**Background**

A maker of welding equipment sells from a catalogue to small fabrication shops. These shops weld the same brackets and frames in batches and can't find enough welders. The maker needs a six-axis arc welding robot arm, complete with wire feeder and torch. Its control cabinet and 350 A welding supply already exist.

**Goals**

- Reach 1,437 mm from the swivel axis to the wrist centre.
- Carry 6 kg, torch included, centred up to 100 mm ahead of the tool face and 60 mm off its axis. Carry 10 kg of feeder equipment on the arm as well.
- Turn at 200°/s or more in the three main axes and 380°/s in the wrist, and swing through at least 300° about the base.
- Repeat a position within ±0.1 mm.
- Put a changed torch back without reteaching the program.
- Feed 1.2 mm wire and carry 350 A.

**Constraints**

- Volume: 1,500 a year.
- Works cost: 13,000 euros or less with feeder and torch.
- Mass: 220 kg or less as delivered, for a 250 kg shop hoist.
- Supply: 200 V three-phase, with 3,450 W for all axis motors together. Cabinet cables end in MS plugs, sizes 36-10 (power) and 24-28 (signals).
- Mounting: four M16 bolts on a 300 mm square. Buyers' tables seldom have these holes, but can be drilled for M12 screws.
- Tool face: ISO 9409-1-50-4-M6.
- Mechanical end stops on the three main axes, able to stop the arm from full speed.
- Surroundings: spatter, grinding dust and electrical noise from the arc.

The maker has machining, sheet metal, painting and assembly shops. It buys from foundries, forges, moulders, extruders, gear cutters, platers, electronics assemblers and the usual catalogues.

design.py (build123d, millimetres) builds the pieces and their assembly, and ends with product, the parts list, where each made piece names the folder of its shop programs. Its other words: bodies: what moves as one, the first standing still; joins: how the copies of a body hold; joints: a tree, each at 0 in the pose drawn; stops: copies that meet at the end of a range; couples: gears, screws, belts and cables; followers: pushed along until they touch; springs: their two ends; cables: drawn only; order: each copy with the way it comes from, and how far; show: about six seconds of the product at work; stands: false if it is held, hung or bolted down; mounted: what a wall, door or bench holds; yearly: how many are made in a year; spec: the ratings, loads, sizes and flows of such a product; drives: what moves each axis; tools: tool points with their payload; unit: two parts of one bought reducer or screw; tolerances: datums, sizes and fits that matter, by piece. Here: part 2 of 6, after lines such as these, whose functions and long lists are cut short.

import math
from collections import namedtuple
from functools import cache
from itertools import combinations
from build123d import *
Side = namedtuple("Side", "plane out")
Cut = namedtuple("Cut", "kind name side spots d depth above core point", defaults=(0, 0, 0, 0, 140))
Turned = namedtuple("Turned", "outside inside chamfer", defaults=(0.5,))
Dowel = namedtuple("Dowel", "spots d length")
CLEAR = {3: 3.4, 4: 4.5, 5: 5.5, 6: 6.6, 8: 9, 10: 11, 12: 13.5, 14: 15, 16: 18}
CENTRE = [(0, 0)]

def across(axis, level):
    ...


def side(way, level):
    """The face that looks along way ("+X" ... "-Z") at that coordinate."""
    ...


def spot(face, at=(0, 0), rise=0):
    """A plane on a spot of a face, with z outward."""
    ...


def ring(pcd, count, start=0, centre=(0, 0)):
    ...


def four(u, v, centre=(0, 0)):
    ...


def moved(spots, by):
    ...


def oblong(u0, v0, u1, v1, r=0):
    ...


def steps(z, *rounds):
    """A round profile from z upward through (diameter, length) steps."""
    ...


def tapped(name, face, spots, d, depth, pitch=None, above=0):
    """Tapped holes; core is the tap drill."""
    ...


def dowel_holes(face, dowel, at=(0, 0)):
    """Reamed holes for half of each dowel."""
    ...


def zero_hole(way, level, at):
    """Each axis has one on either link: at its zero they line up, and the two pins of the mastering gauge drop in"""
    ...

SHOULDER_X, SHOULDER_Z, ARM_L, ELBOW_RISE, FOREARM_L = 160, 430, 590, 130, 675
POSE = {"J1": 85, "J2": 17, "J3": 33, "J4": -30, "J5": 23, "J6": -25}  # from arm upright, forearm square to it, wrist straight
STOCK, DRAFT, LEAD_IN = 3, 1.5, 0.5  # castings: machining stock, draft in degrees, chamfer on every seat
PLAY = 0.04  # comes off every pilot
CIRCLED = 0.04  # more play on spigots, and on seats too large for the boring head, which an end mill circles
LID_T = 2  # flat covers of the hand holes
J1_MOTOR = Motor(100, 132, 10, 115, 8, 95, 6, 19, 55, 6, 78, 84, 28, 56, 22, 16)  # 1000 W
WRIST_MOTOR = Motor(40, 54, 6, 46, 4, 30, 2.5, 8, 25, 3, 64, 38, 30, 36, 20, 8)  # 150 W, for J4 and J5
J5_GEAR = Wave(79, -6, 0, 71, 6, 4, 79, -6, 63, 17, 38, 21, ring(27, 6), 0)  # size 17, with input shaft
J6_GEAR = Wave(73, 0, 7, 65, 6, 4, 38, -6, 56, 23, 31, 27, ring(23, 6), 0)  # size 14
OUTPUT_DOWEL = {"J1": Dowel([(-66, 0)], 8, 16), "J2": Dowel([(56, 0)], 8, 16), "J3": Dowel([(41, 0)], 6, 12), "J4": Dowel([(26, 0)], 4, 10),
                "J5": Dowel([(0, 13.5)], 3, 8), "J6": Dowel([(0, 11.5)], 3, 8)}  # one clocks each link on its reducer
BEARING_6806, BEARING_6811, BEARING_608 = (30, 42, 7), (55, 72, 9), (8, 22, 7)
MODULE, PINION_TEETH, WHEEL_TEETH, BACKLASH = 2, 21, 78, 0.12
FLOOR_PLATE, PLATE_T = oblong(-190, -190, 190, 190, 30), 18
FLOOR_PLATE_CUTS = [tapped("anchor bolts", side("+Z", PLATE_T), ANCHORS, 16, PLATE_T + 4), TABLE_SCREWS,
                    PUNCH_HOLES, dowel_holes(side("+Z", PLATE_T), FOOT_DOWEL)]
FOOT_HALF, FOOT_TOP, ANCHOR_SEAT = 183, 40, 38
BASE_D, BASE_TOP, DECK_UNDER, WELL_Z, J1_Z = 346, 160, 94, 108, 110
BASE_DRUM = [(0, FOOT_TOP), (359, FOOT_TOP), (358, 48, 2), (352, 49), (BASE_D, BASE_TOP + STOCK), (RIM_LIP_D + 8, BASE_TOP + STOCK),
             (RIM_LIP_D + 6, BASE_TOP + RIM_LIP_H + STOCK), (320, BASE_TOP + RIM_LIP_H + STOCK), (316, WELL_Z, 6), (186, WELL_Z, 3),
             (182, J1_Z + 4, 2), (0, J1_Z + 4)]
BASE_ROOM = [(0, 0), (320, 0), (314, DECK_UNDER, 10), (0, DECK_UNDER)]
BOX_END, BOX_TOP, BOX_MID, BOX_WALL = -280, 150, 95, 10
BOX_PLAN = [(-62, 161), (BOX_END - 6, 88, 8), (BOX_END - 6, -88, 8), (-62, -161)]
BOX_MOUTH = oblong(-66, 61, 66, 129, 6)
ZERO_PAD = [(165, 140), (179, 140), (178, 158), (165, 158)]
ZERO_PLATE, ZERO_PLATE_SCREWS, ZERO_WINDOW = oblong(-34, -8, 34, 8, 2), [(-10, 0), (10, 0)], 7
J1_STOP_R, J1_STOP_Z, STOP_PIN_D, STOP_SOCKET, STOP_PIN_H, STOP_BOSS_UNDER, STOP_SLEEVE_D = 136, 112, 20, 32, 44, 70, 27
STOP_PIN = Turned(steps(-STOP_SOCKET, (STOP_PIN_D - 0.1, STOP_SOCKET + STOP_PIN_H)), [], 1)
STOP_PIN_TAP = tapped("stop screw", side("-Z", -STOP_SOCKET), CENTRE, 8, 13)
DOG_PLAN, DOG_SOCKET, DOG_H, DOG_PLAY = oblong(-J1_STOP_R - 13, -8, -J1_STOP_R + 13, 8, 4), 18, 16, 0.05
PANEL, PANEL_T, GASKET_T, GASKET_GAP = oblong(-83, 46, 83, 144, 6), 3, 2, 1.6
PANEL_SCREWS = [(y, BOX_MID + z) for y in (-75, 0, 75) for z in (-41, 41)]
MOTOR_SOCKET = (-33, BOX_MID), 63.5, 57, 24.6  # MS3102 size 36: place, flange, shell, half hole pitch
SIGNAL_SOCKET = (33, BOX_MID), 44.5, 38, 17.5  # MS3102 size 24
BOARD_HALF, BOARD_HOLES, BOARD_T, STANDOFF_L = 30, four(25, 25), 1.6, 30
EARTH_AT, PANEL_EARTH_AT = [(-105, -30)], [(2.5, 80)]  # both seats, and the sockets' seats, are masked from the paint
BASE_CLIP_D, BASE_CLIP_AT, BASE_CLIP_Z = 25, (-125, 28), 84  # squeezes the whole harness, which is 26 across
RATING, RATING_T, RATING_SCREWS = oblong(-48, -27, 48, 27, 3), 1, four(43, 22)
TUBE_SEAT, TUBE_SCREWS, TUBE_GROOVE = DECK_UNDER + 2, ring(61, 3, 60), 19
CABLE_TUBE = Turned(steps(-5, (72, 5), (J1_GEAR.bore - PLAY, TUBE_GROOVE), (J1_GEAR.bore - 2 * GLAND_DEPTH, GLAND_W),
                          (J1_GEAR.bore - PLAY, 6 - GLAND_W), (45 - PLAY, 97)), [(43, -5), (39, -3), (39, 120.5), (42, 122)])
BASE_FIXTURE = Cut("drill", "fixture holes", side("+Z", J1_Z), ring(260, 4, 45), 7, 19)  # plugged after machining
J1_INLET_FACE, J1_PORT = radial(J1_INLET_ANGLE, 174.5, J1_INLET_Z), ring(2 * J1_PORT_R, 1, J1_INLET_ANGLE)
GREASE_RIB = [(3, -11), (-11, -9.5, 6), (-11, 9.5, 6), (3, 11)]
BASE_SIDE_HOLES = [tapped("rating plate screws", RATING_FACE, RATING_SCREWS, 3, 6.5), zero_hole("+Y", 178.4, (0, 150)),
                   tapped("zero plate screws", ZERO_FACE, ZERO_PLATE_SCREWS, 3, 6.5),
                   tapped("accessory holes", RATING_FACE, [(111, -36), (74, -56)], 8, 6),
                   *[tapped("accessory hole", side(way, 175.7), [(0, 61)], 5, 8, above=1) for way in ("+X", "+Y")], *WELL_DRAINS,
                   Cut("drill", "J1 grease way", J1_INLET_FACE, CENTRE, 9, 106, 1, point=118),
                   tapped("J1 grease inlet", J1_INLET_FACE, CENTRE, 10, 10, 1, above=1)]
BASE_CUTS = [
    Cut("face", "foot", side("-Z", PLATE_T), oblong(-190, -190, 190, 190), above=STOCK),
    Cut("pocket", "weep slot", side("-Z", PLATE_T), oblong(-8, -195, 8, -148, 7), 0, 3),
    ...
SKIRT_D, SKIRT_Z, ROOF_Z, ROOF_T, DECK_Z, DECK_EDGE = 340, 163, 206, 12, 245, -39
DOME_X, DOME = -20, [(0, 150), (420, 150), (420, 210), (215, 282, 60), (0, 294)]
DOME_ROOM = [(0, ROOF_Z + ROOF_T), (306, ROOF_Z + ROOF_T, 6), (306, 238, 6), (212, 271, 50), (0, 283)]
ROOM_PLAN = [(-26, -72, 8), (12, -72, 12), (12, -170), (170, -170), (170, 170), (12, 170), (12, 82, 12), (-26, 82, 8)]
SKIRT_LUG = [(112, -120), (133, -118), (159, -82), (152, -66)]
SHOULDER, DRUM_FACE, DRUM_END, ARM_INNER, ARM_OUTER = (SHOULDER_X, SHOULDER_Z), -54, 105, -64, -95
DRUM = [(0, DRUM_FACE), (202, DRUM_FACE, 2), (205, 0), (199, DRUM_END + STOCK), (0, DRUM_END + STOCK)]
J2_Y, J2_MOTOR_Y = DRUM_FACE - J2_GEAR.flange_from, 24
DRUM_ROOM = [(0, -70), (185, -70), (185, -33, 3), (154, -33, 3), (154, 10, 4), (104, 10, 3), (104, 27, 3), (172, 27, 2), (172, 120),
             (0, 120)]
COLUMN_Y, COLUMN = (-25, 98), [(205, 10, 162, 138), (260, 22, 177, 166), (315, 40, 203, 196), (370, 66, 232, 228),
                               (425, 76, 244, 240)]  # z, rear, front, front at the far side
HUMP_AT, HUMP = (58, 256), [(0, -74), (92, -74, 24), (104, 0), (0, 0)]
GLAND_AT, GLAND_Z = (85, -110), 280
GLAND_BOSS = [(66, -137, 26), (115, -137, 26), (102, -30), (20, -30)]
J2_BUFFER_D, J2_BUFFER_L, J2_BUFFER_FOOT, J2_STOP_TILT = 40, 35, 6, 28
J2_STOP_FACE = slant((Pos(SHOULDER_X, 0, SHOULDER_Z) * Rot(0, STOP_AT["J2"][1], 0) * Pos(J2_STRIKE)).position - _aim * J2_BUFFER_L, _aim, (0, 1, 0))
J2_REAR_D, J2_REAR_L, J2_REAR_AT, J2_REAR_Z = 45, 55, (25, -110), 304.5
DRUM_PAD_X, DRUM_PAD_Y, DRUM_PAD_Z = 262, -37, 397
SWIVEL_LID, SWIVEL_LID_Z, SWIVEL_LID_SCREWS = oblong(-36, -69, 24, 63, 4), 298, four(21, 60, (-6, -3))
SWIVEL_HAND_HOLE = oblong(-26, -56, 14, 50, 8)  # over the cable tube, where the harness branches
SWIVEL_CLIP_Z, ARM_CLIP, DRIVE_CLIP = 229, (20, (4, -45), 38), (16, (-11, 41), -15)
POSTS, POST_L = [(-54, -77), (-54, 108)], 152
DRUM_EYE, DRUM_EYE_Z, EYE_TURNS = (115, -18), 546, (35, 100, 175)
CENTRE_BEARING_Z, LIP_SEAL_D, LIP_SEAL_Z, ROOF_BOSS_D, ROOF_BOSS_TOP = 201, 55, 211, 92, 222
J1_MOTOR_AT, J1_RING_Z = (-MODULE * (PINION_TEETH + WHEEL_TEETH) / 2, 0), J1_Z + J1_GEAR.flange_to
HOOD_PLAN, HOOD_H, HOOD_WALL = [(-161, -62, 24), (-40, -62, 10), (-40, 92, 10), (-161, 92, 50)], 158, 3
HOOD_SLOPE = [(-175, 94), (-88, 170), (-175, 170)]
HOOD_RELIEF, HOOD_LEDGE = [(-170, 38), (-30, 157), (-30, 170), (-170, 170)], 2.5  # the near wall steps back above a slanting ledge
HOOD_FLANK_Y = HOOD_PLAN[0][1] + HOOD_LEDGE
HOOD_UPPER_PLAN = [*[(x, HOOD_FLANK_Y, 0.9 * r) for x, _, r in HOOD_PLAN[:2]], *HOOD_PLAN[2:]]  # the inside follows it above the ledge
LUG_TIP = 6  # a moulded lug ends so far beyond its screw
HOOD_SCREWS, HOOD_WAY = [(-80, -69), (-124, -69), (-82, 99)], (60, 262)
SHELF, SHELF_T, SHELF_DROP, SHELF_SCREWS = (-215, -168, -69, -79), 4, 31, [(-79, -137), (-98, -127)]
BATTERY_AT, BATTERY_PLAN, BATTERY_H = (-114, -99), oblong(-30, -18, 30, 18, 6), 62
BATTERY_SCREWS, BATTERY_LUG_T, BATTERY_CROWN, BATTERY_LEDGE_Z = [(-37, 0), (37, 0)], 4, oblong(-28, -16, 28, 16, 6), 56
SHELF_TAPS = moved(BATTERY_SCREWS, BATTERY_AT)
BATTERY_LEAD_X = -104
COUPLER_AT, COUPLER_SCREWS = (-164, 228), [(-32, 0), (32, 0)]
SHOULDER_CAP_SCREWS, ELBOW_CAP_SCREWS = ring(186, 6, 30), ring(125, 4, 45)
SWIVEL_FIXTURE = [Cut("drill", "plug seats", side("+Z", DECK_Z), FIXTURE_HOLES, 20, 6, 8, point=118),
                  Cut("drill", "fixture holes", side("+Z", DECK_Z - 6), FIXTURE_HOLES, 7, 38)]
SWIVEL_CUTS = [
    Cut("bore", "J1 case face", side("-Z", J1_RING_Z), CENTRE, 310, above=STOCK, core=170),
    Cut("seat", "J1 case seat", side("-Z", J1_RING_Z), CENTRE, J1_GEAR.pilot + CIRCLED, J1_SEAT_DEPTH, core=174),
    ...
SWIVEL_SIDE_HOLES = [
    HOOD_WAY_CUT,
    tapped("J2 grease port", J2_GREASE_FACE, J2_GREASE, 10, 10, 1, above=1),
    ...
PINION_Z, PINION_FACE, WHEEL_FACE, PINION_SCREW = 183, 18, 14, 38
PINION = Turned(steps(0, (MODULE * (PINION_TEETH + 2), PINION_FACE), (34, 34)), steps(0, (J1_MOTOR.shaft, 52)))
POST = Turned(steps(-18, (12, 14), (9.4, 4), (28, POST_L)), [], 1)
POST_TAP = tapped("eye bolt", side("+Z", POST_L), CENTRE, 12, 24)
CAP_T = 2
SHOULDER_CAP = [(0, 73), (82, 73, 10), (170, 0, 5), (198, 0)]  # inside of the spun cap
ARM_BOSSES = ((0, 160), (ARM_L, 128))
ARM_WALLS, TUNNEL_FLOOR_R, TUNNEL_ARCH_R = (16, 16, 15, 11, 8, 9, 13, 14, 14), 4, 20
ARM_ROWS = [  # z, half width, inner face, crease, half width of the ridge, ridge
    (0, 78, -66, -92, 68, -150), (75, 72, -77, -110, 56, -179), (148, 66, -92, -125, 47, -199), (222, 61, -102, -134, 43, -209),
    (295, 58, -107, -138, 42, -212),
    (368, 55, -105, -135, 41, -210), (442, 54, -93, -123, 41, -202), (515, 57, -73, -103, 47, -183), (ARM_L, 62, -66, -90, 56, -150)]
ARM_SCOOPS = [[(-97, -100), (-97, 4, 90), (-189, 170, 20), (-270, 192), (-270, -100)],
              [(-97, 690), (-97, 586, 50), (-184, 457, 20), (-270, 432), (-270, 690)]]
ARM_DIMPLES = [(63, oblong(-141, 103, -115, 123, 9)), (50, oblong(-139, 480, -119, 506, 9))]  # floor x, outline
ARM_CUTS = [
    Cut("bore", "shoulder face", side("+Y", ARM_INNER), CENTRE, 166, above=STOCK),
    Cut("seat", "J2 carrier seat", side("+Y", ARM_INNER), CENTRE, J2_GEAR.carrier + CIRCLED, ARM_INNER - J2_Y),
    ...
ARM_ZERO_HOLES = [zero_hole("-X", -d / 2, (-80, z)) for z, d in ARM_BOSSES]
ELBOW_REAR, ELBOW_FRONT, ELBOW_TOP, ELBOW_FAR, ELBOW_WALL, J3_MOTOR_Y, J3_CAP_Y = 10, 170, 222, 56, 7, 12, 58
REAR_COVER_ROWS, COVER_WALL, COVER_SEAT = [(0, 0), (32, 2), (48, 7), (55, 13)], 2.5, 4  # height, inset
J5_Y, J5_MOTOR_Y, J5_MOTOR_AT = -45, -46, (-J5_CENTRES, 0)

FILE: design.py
FORK_ZERO_HOLES = [zero_hole("-Z", -50.3, (-185, 0)), zero_hole("-Z", -48.8, (0, 47))]
WRIST_HALF, WRIST_END, NOSE_END, J6_MOTOR_X, JOURNAL_Y = 37.5, 125, 180, 158, 36
WRIST_SIDE = [(-44, -45.5, 43), (WRIST_END + STOCK + 1, -39), (WRIST_END + STOCK + 1, 39), (-44, 45.5, 43)]
NOSE_SCREWS, JOURNAL_SCREWS, J5_SCREW_Y = four(30, 31), ring(47, 4, 45), -16
WRIST_CUTS = [
    Cut("bore", "J5 gear recess", side("-Y", -WRIST_HALF), CENTRE, J5_GEAR.front_d + 2, 10.5),
    Cut("seat", "J5 output seat", side("-Y", -27), CENTRE, J5_GEAR.output_d, 3),
    Cut("drill", "J5 output screws", side("-Y", J5_Y + J5_GEAR.output), J5_GEAR.spots, CLEAR[4], 11),
    dowel_holes(side("-Y", J5_Y + J5_GEAR.output), OUTPUT_DOWEL["J5"]),
    Cut("bore", "journal face", side("+Y", JOURNAL_Y), CENTRE, 62, above=2, core=30),
    Cut("seat", "journal seat", side("+Y", JOURNAL_Y), CENTRE, 40, 12, core=32),
    Cut("spotface", "screw seat", side("+Y", J5_SCREW_Y), CENTRE, 38, above=3),
    tapped("journal screws", side("+Y", JOURNAL_Y), JOURNAL_SCREWS, 3, 7.5),
    Cut("face", "nose face", side("+X", WRIST_END), oblong(-42, -44, 42, 44), above=STOCK + 1),
    Cut("seat", "nose seat", side("+X", WRIST_END), CENTRE, 66, 4, core=58),
    tapped("nose screws", side("+X", WRIST_END), NOSE_SCREWS, 4, 12)]
WRIST_ZERO_HOLE = zero_hole("-Z", -43.1, (0, 27))
NOSE_L, NOSE_FLANGE, NOSE_FLANGE_T = NOSE_END - WRIST_END, oblong(-WRIST_HALF, -39, WRIST_HALF, 39, 8), 10
NOSE = Turned([*steps(-3, (66 - PLAY, 3), (104, NOSE_FLANGE_T)), (75, NOSE_FLANGE_T), (73, NOSE_L)],
              steps(-3, (57, J6_MOTOR_X - WRIST_END + 3), (WRIST_MOTOR.pilot, 15), (J6_GEAR.rear_d, 7)))
NOSE_CUTS = [
    Cut("drill", "flange screws", side("-Z", 0), NOSE_SCREWS, CLEAR[4], 11),
    tapped("J6 motor screws", side("-Z", J6_MOTOR_X - WRIST_END), ring(WRIST_MOTOR.pcd, 4, 45), 4, 9),
    tapped("J6 gear screws", side("+Z", NOSE_L), ring(J6_GEAR.pcd, J6_GEAR.bolts), 4, 11)]
NOSE_ZERO_HOLE = zero_hole("-Y", -36.7, (0, NOSE_L - 8))
JOURNAL = Turned(steps(-4, (40 - PLAY, 4), (60, 10), (55.01, 9)), [(32, -4), (28, -2), (28, 16), (34, 19)])
JOURNAL_CUTS = [Cut("drill", "journal screws", side("+Z", 19), JOURNAL_SCREWS, CLEAR[3], 20)]
# The tool face is ISO 9409-1-50-4-M6: four M6 and a 6 pin on a 50 circle, pilots of 31.5 and 63
TOOL_FLANGE_T, TOOL_FLANGE_D, TOOL_PILOT, TOOL_SCREWS, TOOL_PIN = 15, 63, 31.5, ring(50, 4, 45), Dowel([(25, 0)], 6, 12)
TOOL_FLANGE = Turned(steps(-3, (TOOL_FLANGE_D, 3 + TOOL_FLANGE_T)), steps(-3, (J6_GEAR.output_d, 3), (12, 5), (TOOL_PILOT, TOOL_FLANGE_T - 5)))
TOOL_FLANGE_CUTS = [
    Cut("drill", "J6 output screws", side("+Z", 5), J6_GEAR.spots, CLEAR[4], 6),
    dowel_holes(side("+Z", 5), OUTPUT_DOWEL["J6"])._replace(depth=6),
    tapped("tool screws", side("+Z", TOOL_FLANGE_T), TOOL_SCREWS, 6, 11),
    dowel_holes(side("+Z", TOOL_FLANGE_T), TOOL_PIN)]
TOOL_ZERO_HOLE = zero_hole("-X", -TOOL_FLANGE_D / 2, (0, 3))

# ---------------------------------------------------------------- torch: origin on the tool face, z along J6
# The torch passes the bracket's end by 13, so the sensor's head can yield 10 degrees every way, 55 at the nozzle
SENSOR_X, SENSOR_D, SENSOR_L, TORCH_X, BRACKET_T = 77, 50, 50, 136, 12
SENSOR_SCREWS, CLAMP_SCREWS = ring(36, 4, 45, (SENSOR_X, 0)), ring(24, 2, 90, (SENSOR_X, 0))
SENSOR_DOWEL, CLAMP_DOWEL = Dowel(ring(36, 2, 90, (SENSOR_X, 0)), 4, 10), Dowel(ring(24, 2, 0, (SENSOR_X, 0)), 4, 10)
TORCH_BRACKET = [(-35, -37.5, 34), (SENSOR_X + 23, -25, 26), (SENSOR_X + 23, 25, 26), (-35, 37.5, 34)]
CRANK_X, CRANK_ANGLE, CRANK_TOP = 48, 15, 31
CRANK = Pos(CRANK_X, 0, 0) * Rot(0, -CRANK_ANGLE, 0) * Pos(-CRANK_X, 0, 0)
SENSOR_FACE, CRANK_BACK = Side(Plane(CRANK), -Plane(CRANK).z_dir), Side(Plane(CRANK).offset(BRACKET_T), Plane(CRANK).z_dir)
CRANK_MITRE = BRACKET_T * math.tan(math.radians(CRANK_ANGLE / 2))
TORCH_BRACKET_CUTS = [
    Cut("face", "sensor face", SENSOR_FACE, oblong(CRANK_X - 12, -40, 126, 40), above=22),
    Cut("spigot", "pilot", side("-Z", -3), CENTRE, 124, 3, core=TOOL_PILOT - PLAY - CIRCLED),
    Cut("drill", "tool screws", side("-Z", 0), TOOL_SCREWS, CLEAR[6], 13),
    dowel_holes(side("-Z", 0), TOOL_PIN),
    Cut("pocket", "screw face", side("+Z", BRACKET_T), oblong(-50, -52, CRANK_X - CRANK_MITRE, 52, 11), above=CRANK_TOP - BRACKET_T),
    Cut("pocket", "back of the crank", CRANK_BACK, oblong(CRANK_X + CRANK_MITRE, -50, 138, 50, 11), above=19),
    dowel_holes(SENSOR_FACE, SENSOR_DOWEL),
    Cut("drill", "sensor screws", SENSOR_FACE, SENSOR_SCREWS, CLEAR[5], 13)]
CLAMP_H, CLAMP_BORE, CLAMP_GAP, CLAMP_CAP_T = 34, 26, 0.5, 19
CLAMP_Z = -SENSOR_L - CLAMP_H
CLAMP, CLAMP_CAP = [(SENSOR_X - 22, -24, 12), (TORCH_X - CLAMP_GAP, -24), (TORCH_X - CLAMP_GAP, 24),
                    (SENSOR_X - 22, 24, 12)], [(TORCH_X + CLAMP_GAP, -24), (TORCH_X + CLAMP_CAP_T, -24, 1), (TORCH_X + CLAMP_CAP_T, 24, 1),
                                               (TORCH_X + CLAMP_GAP, 24)]
CAP_SCREWS = four(18.5, 9, (0, CLAMP_Z + CLAMP_H / 2))
CLAMP_SEAT = Cut("bore", "torch seat", side("-Z", CLAMP_Z), [(TORCH_X, 0)], CLAMP_BORE, CLAMP_H + 0.5)
KEY_D, KEY_L, KEY_FROM, KEY_Z = 4, 12, 7, CLAMP_Z + CLAMP_H / 2  # a ceramic pin through the sleeve sets the torch's turn and height
CLAMP_CUTS = [CLAMP_SEAT, Cut("drill", "sensor screws", side("-Z", CLAMP_Z), CLAMP_SCREWS, CLEAR[6], CLAMP_H + 1),
              dowel_holes(side("+Z", -SENSOR_L), CLAMP_DOWEL), tapped("cap screws", side("+X", TORCH_X - CLAMP_GAP), CAP_SCREWS, 5, 13),
              Cut("ream", "torch key", side("+X", TORCH_X - CLAMP_BORE / 2), [(0, KEY_Z)], KEY_D, 7, 1)]
CLAMP_CAP_CUTS = [CLAMP_SEAT, Cut("drill", "cap screws", side("+X", TORCH_X + CLAMP_CAP_T), CAP_SCREWS, CLEAR[5], CLAMP_CAP_T)]
TORCH_TOP, NECK_Z, NECK_SEAT, STICK_OUT = -120, -10, 10, 15
TORCH_SLEEVE = Turned(steps(TORCH_TOP + 0.5, (CLAMP_BORE, 70), (36, 47)), steps(TORCH_TOP + 0.5, (20, 72.5), (32.2, 44.5)), 0.4)
TORCH_BODY = Turned(steps(TORCH_TOP - 16, (16, 12), (13.6, 4), (19.8, 73), (32, 40), (27.6, 4), (30, 13)),
                    steps(TORCH_TOP - 16, (8, 126), (16, NECK_SEAT - NECK_Z)))
SLEEVE_KEY_HOLE = Cut("ream", "torch key", side("-X", -CLAMP_BORE / 2), [(0, KEY_Z)], KEY_D, 4)
NECK_KEY = Dowel([(11.2, 0)], 3, 8)
TORCH_BODY_HOLES = [Cut("ream", "torch key", side("-X", -10), [(0, KEY_Z)], KEY_D, 10 - KEY_FROM, point=118),
                    dowel_holes(side("+Z", NECK_SEAT), NECK_KEY)._replace(point=118)]
NECK_D, NECK_BORE, NECK_STRAIGHT, NECK_R, NECK_ANGLE, NECK_END = 22, 8, 85, 70, 22, 85  # over its insulated jacket
HOLDER_FROM, HOLDER_TO, CONTACT_TIP_L = -12, 46, 32
TIP_HOLDER = Turned(steps(HOLDER_FROM, (22, 3), (17.6, 3), (20, 13), (14, 39)), [*steps(HOLDER_FROM, (8, 47)), (5, 35.55), (5, HOLDER_TO)], 0.4)
TIP_TAP = tapped("contact tip", side("+Z", HOLDER_TO), CENTRE, 6, 10)
NECK_TAP = tapped("neck thread", side("-Z", HOLDER_FROM), CENTRE, 14, 13, 1)._replace(point=118)
GAS_PORTS = [Cut("drill", "gas ports", side(way, 7), [(0, 32.5)], 2, 15) for way in ("+X", "+Y")]
HOLDER_FLATS = [Cut("face", "spanner flat", side(way, level), oblong(-12, 16, 12, 27), above=1) for way, level in (("+X", 6), ("-X", -6))]
INSULATOR = Turned(steps(-20, (26, 40), (22, 10)), steps(-20, (22.4, 11), (20, 17), (14.5, 22)), 0.4)  # its skirt laps the neck's jacket
NOZZLE = Turned([(26, 20), (26, 58), (20, 78)], [*steps(20, (22, 14), (20.5, 24)), (16, 78)], 0.4)

# ---------------------------------------------------------------- wire feeder: origin between the rolls, x along the wire
FEEDER_AT, FEEDER_TILT = (-45, -30, 280), 16
FRAME_BACK, FRAME_T, INSULATOR_T, FEEDER_BRACKET_T = 13, 9, 6, 5
FRAME = [(-56, -42, 3), (96, -42, 3), (96, 24, 3), (52, 24, 12), (42, 34, 8), (-56, 34, 8)]
FRAME_BAY = [(-70, 10), (-32, 10, 3), (-32, -35, 7), (56, -35, 7), (56, 8, 7), (22, 8, 8), (22, 50), (-70, 50)]
ROLL_D, LEVER_Y, LEVER_T, PIVOT_AT, STUD_AT = 30, -5, 12, (33, 21), (-44, -12)
ROLL_AT, IDLER_AT = (0, -ROLL_D / 2), (0, BEARING_608[1] / 2)
# The tension stud is an eye bolt: it swings out of the lever's fork with spring and nut as they are set. Shut, its spring guide lies
# flat on the lever, and must be pushed over its edge to open
STUD_PIVOT_Z, STUD_L, STUD_EYE_D, STUD_W, STUD_SLOT_END, LEVER_TOP, GUIDE_DROP, GUIDE_LIFT = -14.5, 80, 12, 8, -23, 27, 0.5, 4
STUD_SLOT = STUD_AT[0] - STUD_W / 2 - 0.15, STUD_AT[0] + STUD_W / 2 + 0.15
LEVER_STOP, LEVER_OPEN, STUD_OPEN = Dowel([(43, 12)], 4, 20), 90, 122
FRAME_SCREWS, OUTLET_SCREWS, OUTLET_D, OUTLET_FROM = [(-46, -30), (72, -31)], [(78, 16), (78, -16)], 20, 60
FRAME_CUTS = [
    Cut("pocket", "lever face", side("-Y", -18), [(-32, -35, 7), (110, -35, 7), (110, 50, 7), (-32, 50, 7)], 0, 18 + LEVER_Y),
    Cut("pocket", "roll bay", side("-Y", -18), FRAME_BAY, 0, 18 + FRAME_BACK),
    Cut("pocket", "outlet face", side("-Y", LEVER_Y), oblong(50, -30, 112, 42, 7), 0, CLAMP_GAP - LEVER_Y),
    Cut("pocket", "stud slot", side("-Y", -18), oblong(STUD_SLOT[0], STUD_SLOT_END, STUD_SLOT[1], 16, 4), 0, 18 + STUD_AT[1] + STUD_W / 2),
    Cut("pocket", "room for the stud's eye", side("-Y", STUD_AT[1] + STUD_W / 2), oblong(STUD_SLOT[0], STUD_SLOT_END, STUD_SLOT[1], -6, 4), 0, 2.5),
    dowel_holes(side("-Y", LEVER_Y), LEVER_STOP),
    Cut("drill", "motor shaft way", side("-Y", FRAME_BACK), [ROLL_AT], 16, 10),
    tapped("lever pivot", side("-Y", LEVER_Y), [PIVOT_AT], 6, 13),
    tapped("outlet cap screws", side("-Y", CLAMP_GAP), OUTLET_SCREWS, 6, 14),
    tapped("frame screws", side("+Y", FRAME_BACK + FRAME_T), FRAME_SCREWS, 6, 15),
    Cut("spotface", "outlet seat", side("+X", 48), CENTRE, OUTLET_D, above=48),
    tapped("inlet guide", side("-X", -56), CENTRE, 12, 27, 1.5),
    Cut("ream", "stud pivot", side("-X", -56), [(STUD_AT[1], STUD_PIVOT_Z)], 5, 25)]
OUTLET_CAP = oblong(OUTLET_FROM, -23, 96, 23, 3)
OUTLET_CAP_CUTS = [Cut("drill", "cap screws", side("-Y", -18), OUTLET_SCREWS, CLEAR[6], 18),
                   Cut("spotface", "outlet seat", side("+X", OUTLET_FROM - 1), CENTRE, OUTLET_D, above=37)]
WIRE_D, WIRE_PROUD, LINER_D, OUTLET_TIP = 1.2, 0.4, 4, 20  # the wire stands proud of its groove, so that the pressure roll bears on it
OUTLET = Turned([(10, OUTLET_TIP), (14, 55), *steps(55, (OUTLET_D, 42), (48, 28), (13.6, 4), (16, 12))],
                [(LINER_D, OUTLET_TIP), (LINER_D, 59.3), (8, 60), (8, 141)], 0.8)
LINER_TAP = tapped("liner nipple", side("-Z", OUTLET_TIP), CENTRE, 5, 9)
OUTLET_TAPS_Z, LUG_FACE, NIPPLE_FACE = 111, -21.5, 22
LUG_TURN, LUG_T, LUG_WASHER = 50, 4, (8.4, 18, 2)  # the lug points at its cable's clamp; a DIN 6796 washer, pressed flat, keeps it tight
OUTLET_CUTS = [
    Cut("face", "lug seat", side("-X", LUG_FACE), four(12, 15, (0, OUTLET_TAPS_Z)), above=3),
    tapped("lug bolt", side("-X", LUG_FACE), [(0, OUTLET_TAPS_Z)], 8, 12),
    Cut("spotface", "gas nipple seat", side("+X", NIPPLE_FACE), [(0, OUTLET_TAPS_Z)], 12, above=2),
    tapped("gas nipple", side("+X", NIPPLE_FACE), [(0, OUTLET_TAPS_Z)], 5, 8),
    Cut("drill", "gas way", side("+X", NIPPLE_FACE), [(0, OUTLET_TAPS_Z)], 3, 20)]
LEVER = [(-54, 16, 4), (-18, 16, 4), (-9, 2, 6), (14, 2, 6), (40, 15, 6), (40, 33, 1), (20, 33, 8), (-28, LEVER_TOP, 8), (-58, LEVER_TOP, 5),
         (-72, 40, 2), (-76, 35, 2)]  # it ends in a thumb tab
LEVER_CUTS = [
    Cut("ream", "pivot", side("-Y", LEVER_Y - LEVER_T), [PIVOT_AT], 8, 13), tapped("roll axle", side("-Y", LEVER_Y - LEVER_T), [IDLER_AT], 8, 15),
    Cut("pocket", "fork", side("+Z", LEVER_TOP), oblong(STUD_AT[0] - 4.4, -24, STUD_AT[0] + 4.4, STUD_AT[1] + 4.2, 4), 0, 11.5)]
SPRING_D, SPRING_WIRE, SPRING_L, SPRING_FREE = 11, 2, 22, 24.5  # 37 N/mm: 130 N on the lever with the wire in, 300 N on the wire
GUIDE_T = 3
SPRING_GUIDE = Turned([(14, 0), (20, 1.5), (20, GUIDE_T), *steps(GUIDE_T, (6.8, SPRING_L - GUIDE_LIFT))],
                      steps(0, (5.2, GUIDE_T + SPRING_L - GUIDE_LIFT)), 0.2)  # its cone rides up on the lever
VEE_ANGLE, VEE_ROOT = 40, 0.4  # the vee wedges the wire: 300 N of pinch feed it with 90 to 130 N
_half = math.radians(VEE_ANGLE / 2)
VEE_HALF = (WIRE_D / 2 / math.sin(_half) + WIRE_D / 2 - WIRE_PROUD) * math.tan(_half)
VEE_ROOT_D = ROLL_D - (2 * VEE_HALF - VEE_ROOT) / math.tan(_half)
FEED_ROLL = Turned([*steps(-12, (20, 8), (ROLL_D, 4 - VEE_HALF)), *steps(-VEE_ROOT / 2, (VEE_ROOT_D, VEE_ROOT)), (ROLL_D, VEE_HALF), (ROLL_D, 6)],
                   steps(-12, (10, 18)), 0.3)
FEED_MOTOR_SCREWS, FEED_MOTOR_FLANGE = ring(68, 3, 90, ROLL_AT), 5.5
INSULATOR_PLATE = [(-72, -53, 6), (96, -53, 6), (96, 27, 6), (40, 42, 12), (-72, 42, 16)]
FEEDER_WEB = [(22, 236), (132, 236), (132, 248, 6), (50, 262, 10), (23, 314, 10), (-82, 308, 14), (-98, 226, 8), (14, 226, 2),
              (14, 236, 2)]  # in the elbow's x, z
VALVE_AT, VALVE_SCREWS = (84, 244), [(-18, 0), (18, 0)]
FEEDER_FOOT, FEEDER_BEND_R = (22, -56, 132), 7.5  # x from, near edge, x to; inside of the bend
# Each bush reaches through the bracket into the insulator, and its cup shrouds the live screw's head and washer
FRAME_BUSH, BUSH_HOLE = Turned(steps(-10, (9.9, 10), (17, 14)), steps(-10, (6.2, 13), (13, 11)), 0.3), 10.2

# ---------------------------------------------------------------- where the links stand
BASE = Rot(0, 0, -POSE["J1"])
SWIVEL = Location()
ARM = Pos(SHOULDER_X, 0, SHOULDER_Z) * Rot(0, POSE["J2"], 0)
ELBOW = ARM * Pos(0, 0, ARM_L) * Rot(0, POSE["J3"], 0)
FOREARM = ELBOW * Pos(0, 0, ELBOW_RISE)
FORK = FOREARM * Pos(FOREARM_L, 0, 0) * Rot(POSE["J4"], 0, 0)
WRIST = FORK * Rot(0, POSE["J5"], 0)
TOOL = WRIST * Rot(POSE["J6"], 0, 0) * Plane((NOSE_END + J6_GEAR.output + TOOL_FLANGE_T, 0, 0), (0, 0, 1), (1, 0, 0)).location
MOUNT = TOOL * CRANK
NECK_TIP = Pos(-NECK_R, 0, NECK_Z + NECK_STRAIGHT) * Rot(0, -NECK_ANGLE, 0) * Pos(NECK_R, 0, NECK_END)
TIP = MOUNT * Pos(TORCH_X, 0, 0) * NECK_TIP
FEEDER = ELBOW * Pos(FEEDER_AT) * Rot(0, -FEEDER_TILT, 0)


# ---------------------------------------------------------------- features
def corners(points):
    """For each corner of an outline: where its round begins, its middle and where it ends; a sharp corner is one point."""
    out = []
    for before, here, after in zip([points[-1], *points], points, [*points[1:], points[0]]):
        p, radius = Vector(*here[:2]), here[2] if len(here) > 2 else 0
        if not radius:
            out.append([p])
            continue
        a, b = (Vector(*before[:2]) - p).normalized(), (Vector(*after[:2]) - p).normalized()
        half = math.radians(a.get_angle(b)) / 2
        out.append([p + a * (radius / math.tan(half)), p + (a + b).normalized() * (radius / math.sin(half) - radius),
                    p + b * (radius / math.tan(half))])
    return out


def outline(points, plane=Plane.XY):
    rounds, edges = corners(points), []
    for here, after in zip(rounds, [*rounds[1:], rounds[0]]):
        if len(here) == 3:
            edges.append(Edge.make_three_point_arc(*here))
        if (after[0] - here[-1]).length > 1e-6:
            edges.append(Edge.make_line(here[-1], after[0]))
    return plane * Face(Wire(edges))


def inset(points, by):
    """The outline moved inward."""
    flat = [Vector(*p[:2]) for p in points]
    hand = math.copysign(1, sum(a.cross(b).Z for a, b in zip(flat, [*flat[1:], flat[0]])))
    out = []
    for before, here, after, given in zip([flat[-1], *flat], flat, [*flat[1:], flat[0]], points):
        a, b = (here - before).normalized(), (after - here).normalized()
        p = here + Vector(-a.Y - b.Y, a.X + b.X) * (hand * by / (1 + a.dot(b)))
        radius = given[2] if len(given) > 2 else 0
        out.append((p.X, p.Y, radius and max(radius - by * math.copysign(1, hand * a.cross(b).Z), 1)))
    return out


def full_round(x, half_y, half_z, fullness, z=0):
    """A section across X between an ellipse (fullness 2) and a square."""
    points = []
    for c, s in ring(2, 32, 270):
        r = (abs(c) ** fullness + abs(s) ** fullness) ** (-1 / fullness)
        points.append(Vector(x, half_y * r * c, z + half_z * r * s))
    return Face(Wire([Edge.make_spline(points, periodic=True, parameters=list(range(33)))]))


def prism(axis, points, start, end, mode=Mode.ADD):
    extrude(outline(points, across(axis, start)), end - start, dir=side("+" + axis, 0).out, mode=mode)


def drafted(axis, points, levels, widest, mode=Mode.ADD, draft=DRAFT):
    """A prism through levels that narrows away from the level widest."""
    lean = math.tan(math.radians(draft))
    loft([outline(inset(points, abs(level - widest) * lean), across(axis, level)) for level in levels], ruled=True, mode=mode)


def turn(profile, plane=Plane.XY, mode=Mode.ADD):
    """Revolves a closed round profile about the plane's z."""
    section = outline([(p[0] / 2, *p[1:]) for p in profile], Plane(plane.origin, plane.x_dir, -plane.y_dir))
    revolve(section, Axis(plane.origin, plane.z_dir), mode=mode)


def rod(z, *rounds, plane=Plane.XY, bore=0, mode=Mode.ADD):
    """Stepped round bar from z upward."""
    profile = steps(z, *rounds)
    turn([(bore, z), *profile, (bore, profile[-1][1])], plane, mode)


def hexagon(flats, start, end, plane=Plane.XY, mode=Mode.ADD):
    extrude(outline(ring(flats / math.cos(math.pi / 6), 6), plane.offset(start)), end - start, dir=plane.z_dir, mode=mode)


def contours(piece):
    """Outside and inside of a turned piece, with its square outer edges chamfered."""
    inside = piece.inside or [(0, piece.outside[0][1]), (0, piece.outside[-1][1])]
    loop = [Vector(d / 2, z) for d, z in [*piece.outside, *inside[::-1]]]
    out = []
    for before, p, after in zip([loop[-1], *loop], loop, [*loop[1:], loop[0]]):
        a, b = p - before, after - p
        size = min(piece.chamfer, 0.4 * a.length, 0.4 * b.length)
        edge = p.X > 0 and a.normalized().cross(b.normalized()).Z > 0.98
        out.append([(2 * q.X, q.Y) for q in ([p - a.normalized() * size, p + b.normalized() * size] if edge else [p])])
    return sum(out[:len(piece.outside)], []), sum(out[len(piece.outside):], [])[::-1]

def drilled_depth(cut):
    """How deep the drill's full diameter goes under a tap or reamer."""
    return cut.depth + {"tap": 2 * (cut.d - cut.core), "ream": 0.5}.get(cut.kind, 0)


def cutter(cut):
    """What one hole, bore or seat takes away, with its mouth at z = 0."""
    d, top, floor = cut.d, cut.above + 0.01, -cut.depth
    point = lambda size: [(size, -drilled_depth(cut)), (0,
            -drilled_depth(cut) - (size <= 30) * size / 2 * math.tan(math.radians(90 - cut.point / 2)))]
    with BuildPart() as tool:
        turn({"bore": [(0, top), (d, top), (d, floor), (0, floor)],
              "groove": [(cut.core, top), (d, top), (d, floor), (cut.core, floor)],
              "spotface": [(0, top), (d, top), (d, floor), (0, floor)],
              "seat": [(0, top), (d + 2 * (LEAD_IN + top), top), (d, -LEAD_IN), (d, floor), (0, floor)],
              "spigot": [(cut.core - 2 * (LEAD_IN + top), top), (d, top), (d, floor), (cut.core, floor), (cut.core, -LEAD_IN)],
              "drill": [(0, top), (d, top), *point(d)],
              "countersink": [(0, top), (cut.core + 2 * top, top), (d, (d - cut.core) / 2), *point(d)],
              "ream": [(0, top), (d, top), (d, floor), (d - 0.2, floor), *point(d - 0.2)],
              "tap": [(0, top), (d, top), (d, floor), (cut.core, floor), *point(cut.core)]}[cut.kind])
    return tool.part


def machine(*cuts):
    """Cuts faces, pockets, bores and holes."""
    tools = []
    for cut in cuts:
        if cut.kind in ("face", "pocket"):
            floor = Pos(cut.side.out * -cut.depth) * outline(cut.spots, cut.side.plane)
            tools.append(Solid.extrude(floor, cut.side.out * (cut.depth + cut.above + 0.01)))
        else:
            tool = cutter(cut).solid()
            tools += [spot(cut.side, at) * tool for at in cut.spots]
    if tools:
        add(tools, mode=Mode.SUBTRACT, clean=False)


def pierce(spots, d, start, end, axis="Z"):
    """Plain holes between two levels."""
    machine(Cut("bore", "holes", side("+" + axis, end), spots, d, end - start))


def turned(piece, *cuts):
    outside, inside = contours(piece)
    with BuildPart() as part:
        turn([*outside, *inside[::-1]])
        machine(*cuts)
    return part.part


def gear_outline(teeth, plane):
    """Involute teeth of 20 degrees, with a tooth on +x."""
    pitch_r, angle = MODULE * teeth / 2, math.radians(20)
    base_r, root_r, tip_r = pitch_r * math.cos(angle), pitch_r - 1.25 * MODULE, pitch_r + MODULE
    involute = lambda r: math.tan(a := math.acos(min(base_r / r, 1))) - a
    half = lambda r: (math.pi * MODULE / 2 - BACKLASH) / (2 * pitch_r) + involute(pitch_r) - involute(r)
    at = lambda r, a: Vector(r * math.cos(a), r * math.sin(a))
    radii, edges = [root_r + (tip_r - root_r) * k / 5 for k in range(6)], []
    for k in range(teeth):
        middle, step = 2 * math.pi * k / teeth, 2 * math.pi / teeth
        up, down = [at(r, middle - half(r)) for r in radii], [at(r, middle + half(r)) for r in radii[::-1]]
        edges += [Edge.make_spline(up), Edge.make_three_point_arc(up[-1], at(tip_r + 0.01, middle), down[0]), Edge.make_spline(down),
                  Edge.make_line(down[-1], at(root_r, middle + step - half(root_r)))]
    return plane * Face(Wire(edges))


def keyway_depth(motor):
    return motor.shaft / 2 + motor.key / 2 - 0.2


def keyway(motor, start, end):
    """DIN 6885 keyway on +x for a motor's shaft."""
    prism("Z", oblong(0, -motor.key / 2, keyway_depth(motor), motor.key / 2), start, end, Mode.SUBTRACT)


def set_screw_hole(d, outside, z, way="-X"):
    return tapped("set screw", side(way, int(way[0] + "1") * outside / 2), [(0, z)], d, outside / 2 - 5)


# ---------------------------------------------------------------- base
def make_floor_plate():
    with BuildPart() as plate:
        prism("Z", FLOOR_PLATE, 0, PLATE_T)
        machine(*FLOOR_PLATE_CUTS)
    return plate.part


@cache
def base_skin():
    with BuildPart() as skin:
        drafted("Z", BOX_PLAN, (FOOT_TOP, BOX_TOP), FOOT_TOP)
        fillet(skin.edges().group_by(Axis.Z)[-1].filter_by(lambda e: e.center().X < BOX_PLAN[0][0] - 10), 4)
        rod(0, (BASE_D - 16, 200), mode=Mode.SUBTRACT)
        turn(BASE_DRUM)
        fillet(skin.edges(Select.NEW).filter_by(lambda e: e.center().Z > FOOT_TOP + 15), 5)
        drafted("Z", oblong(-FOOT_HALF, -FOOT_HALF, FOOT_HALF, FOOT_HALF, 30), (PLATE_T - STOCK, FOOT_TOP), FOOT_TOP)
        drafted("Z", oblong(J1_STOP_R - 22, -24, 168, 24, 12), (100, J1_STOP_Z + STOCK), 100, draft=3)
        prism("X", ZERO_PAD, -35, 35)
    return skin.part


@cache
def base_room():
    with BuildPart() as room:
        prism("Z", inset(BOX_PLAN, BOX_WALL + 2), FOOT_TOP + BOX_WALL, BOX_TOP - BOX_WALL)
        prism("Z", oblong(BOX_END + 14, -120, -100, 120), 0, 200, Mode.INTERSECT)
        rod(DECK_UNDER - 4, (BASE_D + 2, 100), mode=Mode.SUBTRACT)
        prism("X", BOX_MOUTH, BOX_END - 15, BOX_END + 20)
        turn(BASE_ROOM)
        turn([(0, STOP_BOSS_UNDER - STOCK), (50, STOP_BOSS_UNDER - STOCK, 4), (54, 100), (0, 100)], Plane((J1_STOP_R, 0, 0)), Mode.SUBTRACT)
        turn([(0, BASE_CLIP_Z - STOCK), (18, BASE_CLIP_Z - STOCK), (22, 100), (0, 100)], Plane((*BASE_CLIP_AT, 0)), Mode.SUBTRACT)
        extrude(outline(GREASE_RIB, J1_INLET_FACE.plane), 120, dir=-J1_INLET_FACE.out, mode=Mode.SUBTRACT)
    return room.part


def casting(skin, room, cuts):
    with BuildPart() as part:
        add(skin)
        add(room, mode=Mode.SUBTRACT)
        machine(*cuts)
    return part.part


def make_base():
    return casting(base_skin(), base_room(), [BASE_FIXTURE, *BASE_CUTS, *BASE_SIDE_HOLES])


def make_j1_stop_pin():
    return turned(STOP_PIN, STOP_PIN_TAP)


def make_rating_plate():
    with BuildPart() as plate:
        prism("Z", RATING, 0, RATING_T)
        pierce(RATING_SCREWS, CLEAR[3], 0, RATING_T)
    return plate.part


def make_zero_plate():
    with BuildPart() as plate:
        prism("Z", ZERO_PLATE, 0, RATING_T)
        pierce(ZERO_PLATE_SCREWS, CLEAR[3], 0, RATING_T)
        pierce(CENTRE, ZERO_WINDOW, 0, RATING_T)
    return plate.part


def make_connector_gasket():
    with BuildPart() as gasket:
        prism("Z", PANEL, 0, GASKET_T)
        prism("Z", BOX_MOUTH, 0, GASKET_T, Mode.SUBTRACT)
        pierce(PANEL_SCREWS, CLEAR[5], 0, GASKET_T)
    return gasket.part


SOCKET_SCREWS = [p for at, _, _, half in (MOTOR_SOCKET, SIGNAL_SOCKET) for p in four(half, half, at)]
STANDOFFS = moved(BOARD_HOLES, SIGNAL_SOCKET[0])


def make_connector_plate():
    with BuildPart() as plate:
        prism("Z", PANEL, 0, PANEL_T)
        pierce(PANEL_SCREWS, CLEAR[5], 0, PANEL_T)
        for at, _, shell, _ in (MOTOR_SOCKET, SIGNAL_SOCKET):
            pierce([at], shell + 0.5, 0, PANEL_T)
        pierce(SOCKET_SCREWS + STANDOFFS, 3, 0, PANEL_T)
        pierce(PANEL_EARTH_AT, 4, 0, PANEL_T)
    return plate.part


def make_encoder_board():
    with BuildPart() as board:
        prism("Z", oblong(-BOARD_HALF, -BOARD_HALF, BOARD_HALF, BOARD_HALF), 0, BOARD_T)
        pierce(BOARD_HOLES, 3.2, 0, BOARD_T)
    return board.part


CABLE_TUBE_CUTS = [Cut("drill", "flange screws", side("-Z", -5), TUBE_SCREWS, CLEAR[5], 6)]


def make_cable_tube():
    return turned(CABLE_TUBE, *CABLE_TUBE_CUTS)


# ---------------------------------------------------------------- swivel body
def column_section(z, rear, front, far_front, wall=0):
    near, far = COLUMN_Y
    points = [(rear + 1, near, 14), (front - 1, near, 14), (front, 0), (far_front, far, 16), (rear + 3, far, 16), (rear, 0)]
    return outline(inset(points, wall), across("Z", z))


@cache
def swivel_skin():
    with BuildPart() as skin:
        turn([(0, SKIRT_Z), (SKIRT_D, SKIRT_Z), (SKIRT_D - 3, 320), (0, 320)])
        turn(DOME, Plane((DOME_X, 0, 0)), Mode.INTERSECT)
        fillet(skin.edges().filter_by(GeomType.BSPLINE), 20)
        drafted("Y", [(-200, DECK_Z + 6.5), (DECK_EDGE + 1, DECK_Z + 6.5, 3), (DECK_EDGE + 1, 330), (-200, 330)], (-175, 0, 175), 0,
                Mode.SUBTRACT, -1.2)
        loft([column_section(*row) for row in COLUMN])
        turn(DRUM, spot(side("+Y", 0), SHOULDER))
        turn(HUMP, spot(side("+Y", 0), HUMP_AT))
        prism("Z", GLAND_BOSS, 212, GLAND_Z + 2)
        turn([(0, -60), (J2_BUFFER_D + 10, -60), (J2_BUFFER_D, 0), (0, 0)], J2_STOP_FACE.plane)
        turn([(0, -55), (J2_REAR_D + 10, -55), (J2_REAR_D, STOCK), (0, STOCK)], Plane((*J2_REAR_AT, J2_REAR_Z)))
        drafted("Y", oblong(240, DRUM_PAD_Z, DRUM_PAD_X, SHOULDER_Z), (DRUM_PAD_Y, 0), 0)
        prism("Z", inset(SWIVEL_LID, -0.5), 275, SWIVEL_LID_Z + STOCK)
        prism("Z", SKIRT_LUG, SKIRT_Z, SKIRT_Z + 18)
        (x, y), top = DRUM_EYE, DRUM_EYE_Z + STOCK - 1
        drafted("Y", [(x - 22, 500), (x + 22, 500), (x + 17, top), (x - 17, top)], (2 * y, 0), 0)
        rod(J1_RING_Z - STOCK, (312, 12))
    return skin.part


@cache
def swivel_room():
    """The cable room over the roof, with the column and the drum, and the gear room under it."""
    with BuildPart() as column:
        loft([column_section(*row, wall=11) for row in COLUMN])
        prism("Z", oblong(-50, -50, 300, 150), 190, 236, Mode.SUBTRACT)
        rod(-60, (204, 60 + J2_MOTOR_Y + STOCK + 1), plane=spot(side("+Y", 0), SHOULDER), mode=Mode.SUBTRACT)
    with BuildPart() as under:
        turn([(236, 140), (318, 140), (318, ROOF_Z, 8), (236, ROOF_Z, 8)])
        prism("Z", oblong(-153, -42, -90, 42, 26), 130, 220, Mode.SUBTRACT)
        turn([(0, 140), (176, 140), (176, ROOF_Z, 4), (0, ROOF_Z)])
        rod(PINION_Z - 3, (56, ROOF_Z - PINION_Z + 4), plane=Plane((*J1_MOTOR_AT, 0)))
        rod(CENTRE_BEARING_Z - STOCK, (ROOF_BOSS_D, 12), mode=Mode.SUBTRACT)
    with BuildPart() as room:
        turn(DOME_ROOM, Plane((DOME_X, 0, 0)))
        prism("Z", ROOM_PLAN, 200, 300, Mode.INTERSECT)
        turn([(0, -58), (68, -58, 16), (74, 6), (0, 6)], spot(side("+Y", 0), HUMP_AT))
        prism("Z", inset(GLAND_BOSS, 9), 225, GLAND_Z - 11)
        add(column.part)
        prism("Z", SWIVEL_HAND_HOLE, 260, SWIVEL_LID_Z + 10)
        turn([(0, ROOF_Z), (ROOF_BOSS_D, ROOF_Z), (ROOF_BOSS_D - 18, ROOF_BOSS_TOP, 3), (0, ROOF_BOSS_TOP)], mode=Mode.SUBTRACT)
        for _, at, _ in (ARM_CLIP, DRIVE_CLIP):
            turn([(0, ROOF_Z), (20, ROOF_Z), (14, SWIVEL_CLIP_Z), (0, SWIVEL_CLIP_Z)], Plane((*at, 0)), Mode.SUBTRACT)
        turn(DRUM_ROOM, spot(side("+Y", 0), SHOULDER))
        add(under.part)
    return room.part


def make_swivel_body():
    return casting(swivel_skin(), swivel_room(), [*SWIVEL_FIXTURE, *SWIVEL_CUTS, *SWIVEL_SIDE_HOLES])


def milled(axis, points, start, end, cuts):
    with BuildPart() as part:
        prism(axis, points, start, end)
        machine(*cuts)
    return part.part


DOG_CUTS = [Cut("drill", "screw", side("-Z", -DOG_H), [(-J1_STOP_R, 0)], CLEAR[6], DOG_H + DOG_SOCKET + 0.5)]


def make_j1_stop_dog():
    return milled("Z", inset(DOG_PLAN, DOG_PLAY), -DOG_H, DOG_SOCKET, DOG_CUTS)


def lid(points, screws, hole=0):
    with BuildPart() as plate:
        prism("Z", points, 0, LID_T)
        pierce(screws, CLEAR[4], 0, LID_T)
        if hole:
            pierce(CENTRE, hole, 0, LID_T)
    return plate.part


def make_swivel_cover():
    return lid(SWIVEL_LID, SWIVEL_LID_SCREWS)


PINION_TAP = set_screw_hole(6, 34, PINION_SCREW)


def make_j1_pinion():
    with BuildPart() as gaps:
        rod(-1, (60, PINION_FACE + 1))
        extrude(gear_outline(PINION_TEETH, Plane.XY.offset(-1)), PINION_FACE + 1, dir=(0, 0, 1), mode=Mode.SUBTRACT)
    with BuildPart() as pinion:
        add(turned(PINION, PINION_TAP))
        add(gaps.part, mode=Mode.SUBTRACT)
        keyway(J1_MOTOR, 0, PINION.inside[-1][1])
    return pinion.part


def lugs(spots, centre, thick):
    """Screw lugs round the rim of a moulded cover, each pointing away from the line or point centre gives."""
    for at in spots:
        inward = (Vector(*centre(at)) - Vector(*at)).normalized()
        aside = Vector(-inward.Y, inward.X) * 7
        tip, root = Vector(*at) - inward * LUG_TIP, Vector(*at) + inward * 8.5
        drafted("Z", [(p.X, p.Y, r) for p, r in ((tip - aside, 5), (root - aside, 0), (root + aside, 0), (tip + aside, 5))], (0, thick), 0)


def rim_notch(at, half, top):
    return [(at - half, -1), (at + half, -1), (at + 0.85 * half, top, 0.7 * half), (at - 0.85 * half, top, 0.7 * half)]


HOOD_NOTCHES = [("X", rim_notch(HOOD_WAY[0], 15, HOOD_WAY[1] - DECK_Z + 14), -46, -30),
                ("Y", rim_notch(BATTERY_LEAD_X, 5, 12), -66, -55)]
BATTERY_NOTCH = ("Y", rim_notch(BATTERY_LEAD_X - BATTERY_AT[0], 3, 7), 14, 25)


def hood_relief():
    """What the near wall steps back by above the ledge."""
    flank = Plane((0, HOOD_FLANK_Y, 0), (1, 0, 0), (0, -1, math.tan(math.radians(DRAFT))))
    with BuildPart() as relief:
        extrude(outline(HOOD_RELIEF, flank), 10, dir=flank.z_dir)
        fillet(relief.faces().sort_by(Axis.Y)[-1].edges(), HOOD_WALL / 2)
    return relief.part


def hood_room_under_ledge(wall):
    with BuildPart() as room:
        drafted("Z", inset(HOOD_PLAN, wall), (-1, HOOD_H - wall), 0)
        prism("Y", inset(HOOD_RELIEF, -wall), -100, 120, Mode.SUBTRACT)
        fillet(room.faces().sort_by(Axis.Z)[-1].edges(), wall / 2)
    return room.part


@cache
def hood_body(wall=0):
    with BuildPart() as body:
        drafted("Z", inset(HOOD_UPPER_PLAN if wall else HOOD_PLAN, wall), (-bool(wall), HOOD_H - wall), 0)
        prism("Y", inset(HOOD_SLOPE, -wall), -100, 120, Mode.SUBTRACT)
        fillet([e for f in body.faces().filter_by(lambda f: f.normal_at().Z > 0.5) for e in f.edges()], 5 - wall)
        if wall:
            add(hood_room_under_ledge(wall))
        else:
            add(hood_relief(), mode=Mode.SUBTRACT)
            lugs(HOOD_SCREWS, lambda at: (at[0], 0), HOOD_WALL)
            pierce(HOOD_SCREWS, CLEAR[5], 0, HOOD_WALL)
            for notch in HOOD_NOTCHES:
                prism(*notch, Mode.SUBTRACT)
    return body.part


def shell(body, wall):
    with BuildPart() as cover:
        add(body())
        add(body(wall), mode=Mode.SUBTRACT)
    return cover.part


def make_motor_hood():
    return shell(hood_body, HOOD_WALL)


@cache
def battery_body(wall=0):
    with BuildPart() as body:
        drafted("Z", inset(BATTERY_PLAN, wall), (-bool(wall), BATTERY_LEDGE_Z - wall), 0)
        drafted("Z", inset(BATTERY_CROWN, wall), (0, BATTERY_H - wall), 0)
        fillet(body.edges().group_by(Axis.Z)[-1], 3.5 - wall)
        if not wall:
            lugs(BATTERY_SCREWS, lambda at: (0, 0), BATTERY_LUG_T)
            pierce(BATTERY_SCREWS, CLEAR[4], 0, BATTERY_LUG_T)
            prism(*BATTERY_NOTCH, Mode.SUBTRACT)
    return body.part


def make_battery_cover():
    return shell(battery_body, COVER_WALL)


def bent_section(inside, thick, radius):
    """A right-angled bend, from the three corners of its inside."""
    a, corner, b = (Vector(*p) for p in inside)
    da, db = (corner - b).normalized() * thick, (corner - a).normalized() * thick
    return [(p.X, p.Y, r) for p, r in ((a, 0), (corner, radius), (b, 0), (b + db, 0), (corner + da + db, radius + thick), (a + da, 0))]


LIP_TAPS = moved(COUPLER_SCREWS, COUPLER_AT)


def make_cable_bracket():
    x0, y0, x1, y1 = SHELF
    with BuildPart() as bracket:
        prism("X", bent_section([(y1, DECK_Z), (y0 + SHELF_T, DECK_Z), (y0 + SHELF_T, DECK_Z - SHELF_DROP)], SHELF_T, SHELF_T), x0, x1)
        pierce(SHELF_SCREWS, CLEAR[6], DECK_Z, DECK_Z + SHELF_T)
        pierce(SHELF_TAPS, 4, DECK_Z, DECK_Z + SHELF_T)
        pierce(LIP_TAPS, 4, y0, y0 + SHELF_T, "Y")
    return bracket.part


POST_FLATS = [Cut("face", "spanner flat", side(way, level), oblong(-20, POST_L - 28, 20, POST_L - 8), above=2)
              for way, level in (("+X", 12), ("-X", -12))]


def make_lifting_post():
    return turned(POST, POST_TAP, *POST_FLATS)


def spun_cap(inside, screws, hole):
    """A spun cap from the profile of its inside."""
    closed = [(0, -10), *[(d / 2, *rest) for d, *rest in inside], (inside[-1][0] / 2, -10)]
    outside = [(2 * r, z, radius) for r, z, radius in inset(closed, -CAP_T)[2:-2]]
    with BuildPart() as cap:
        turn([*inside, (inside[-1][0], CAP_T), *outside[::-1], (0, inside[0][1] + CAP_T)])
        pierce(screws, hole, 0, CAP_T)
    return cap.part


def make_shoulder_cap():
    return spun_cap(SHOULDER_CAP, SHOULDER_CAP_SCREWS, CLEAR[5])


# ---------------------------------------------------------------- upper arm
def arm_section(z, half, inner, crease, ridge_half, ridge, wall=0):
    right = [(half, inner, TUNNEL_FLOOR_R + wall if wall else 9), (half, crease, 30), (ridge_half, ridge, TUNNEL_ARCH_R + wall if wall else 12)]
    points = [(0, inner + 1.5), *right, (0, ridge - 1.2), *[(-x, y, r) for x, y, r in right[::-1]]]
    return outline(inset(points, wall), across("Z", z))


def arm_bosses(mode):
    for z, d in ARM_BOSSES:
        turn([(0, ARM_OUTER - 2), (d, ARM_OUTER - 2, 4), (d, ARM_INNER + STOCK), (0, ARM_INNER + STOCK)],
             Plane((0, 0, z), (0, 0, 1 if z else -1), (0, 1, 0)), mode)


@cache
def arm_skin():
    with BuildPart() as skin:
        loft([arm_section(*row) for row in ARM_ROWS])
        arm_bosses(Mode.ADD)
        for x, points in ARM_DIMPLES:
            drafted("X", points, (x, x + 10), x, Mode.SUBTRACT, -15)
    return skin.part


@cache
def arm_room():
    """The conduit's tunnel, and the scoops that open it over both bolt circles."""
    with BuildPart() as room:
        loft([arm_section(*row, wall) for row, wall in zip(ARM_ROWS, ARM_WALLS)])
        arm_bosses(Mode.SUBTRACT)
        for scoop in ARM_SCOOPS:
            prism("X", scoop, -90, 90)
    return room.part


def make_upper_arm():
    return casting(arm_skin(), arm_room(), ARM_CUTS + ARM_ZERO_HOLES)


# ---------------------------------------------------------------- elbow
def elbow_section(x, near, near_top, top_from, top_to, far_top, under, wall=0):
    top = ELBOW_TOP + 2
    points = [(0, under), (ELBOW_FAR, under + 2, 10), (ELBOW_FAR, far_top, 14), (top_to, top, 14), (0, top + 1.5), (top_from, top, 14),
              (near, near_top, 10), (near, 112, 10), (-48, under + 2, 10)]
    return outline(inset(points, wall), across("X", x))


def web_section(y, x0, z0, x1, wall=0):
    return outline(inset([(x0, z0), (x1, 76), (x1, 110), (14 + abs(y) / 30, 110), (14 + abs(y) / 30, 0)], wall),
                   across("Y", y - math.copysign(wall, y) * bool(y)))
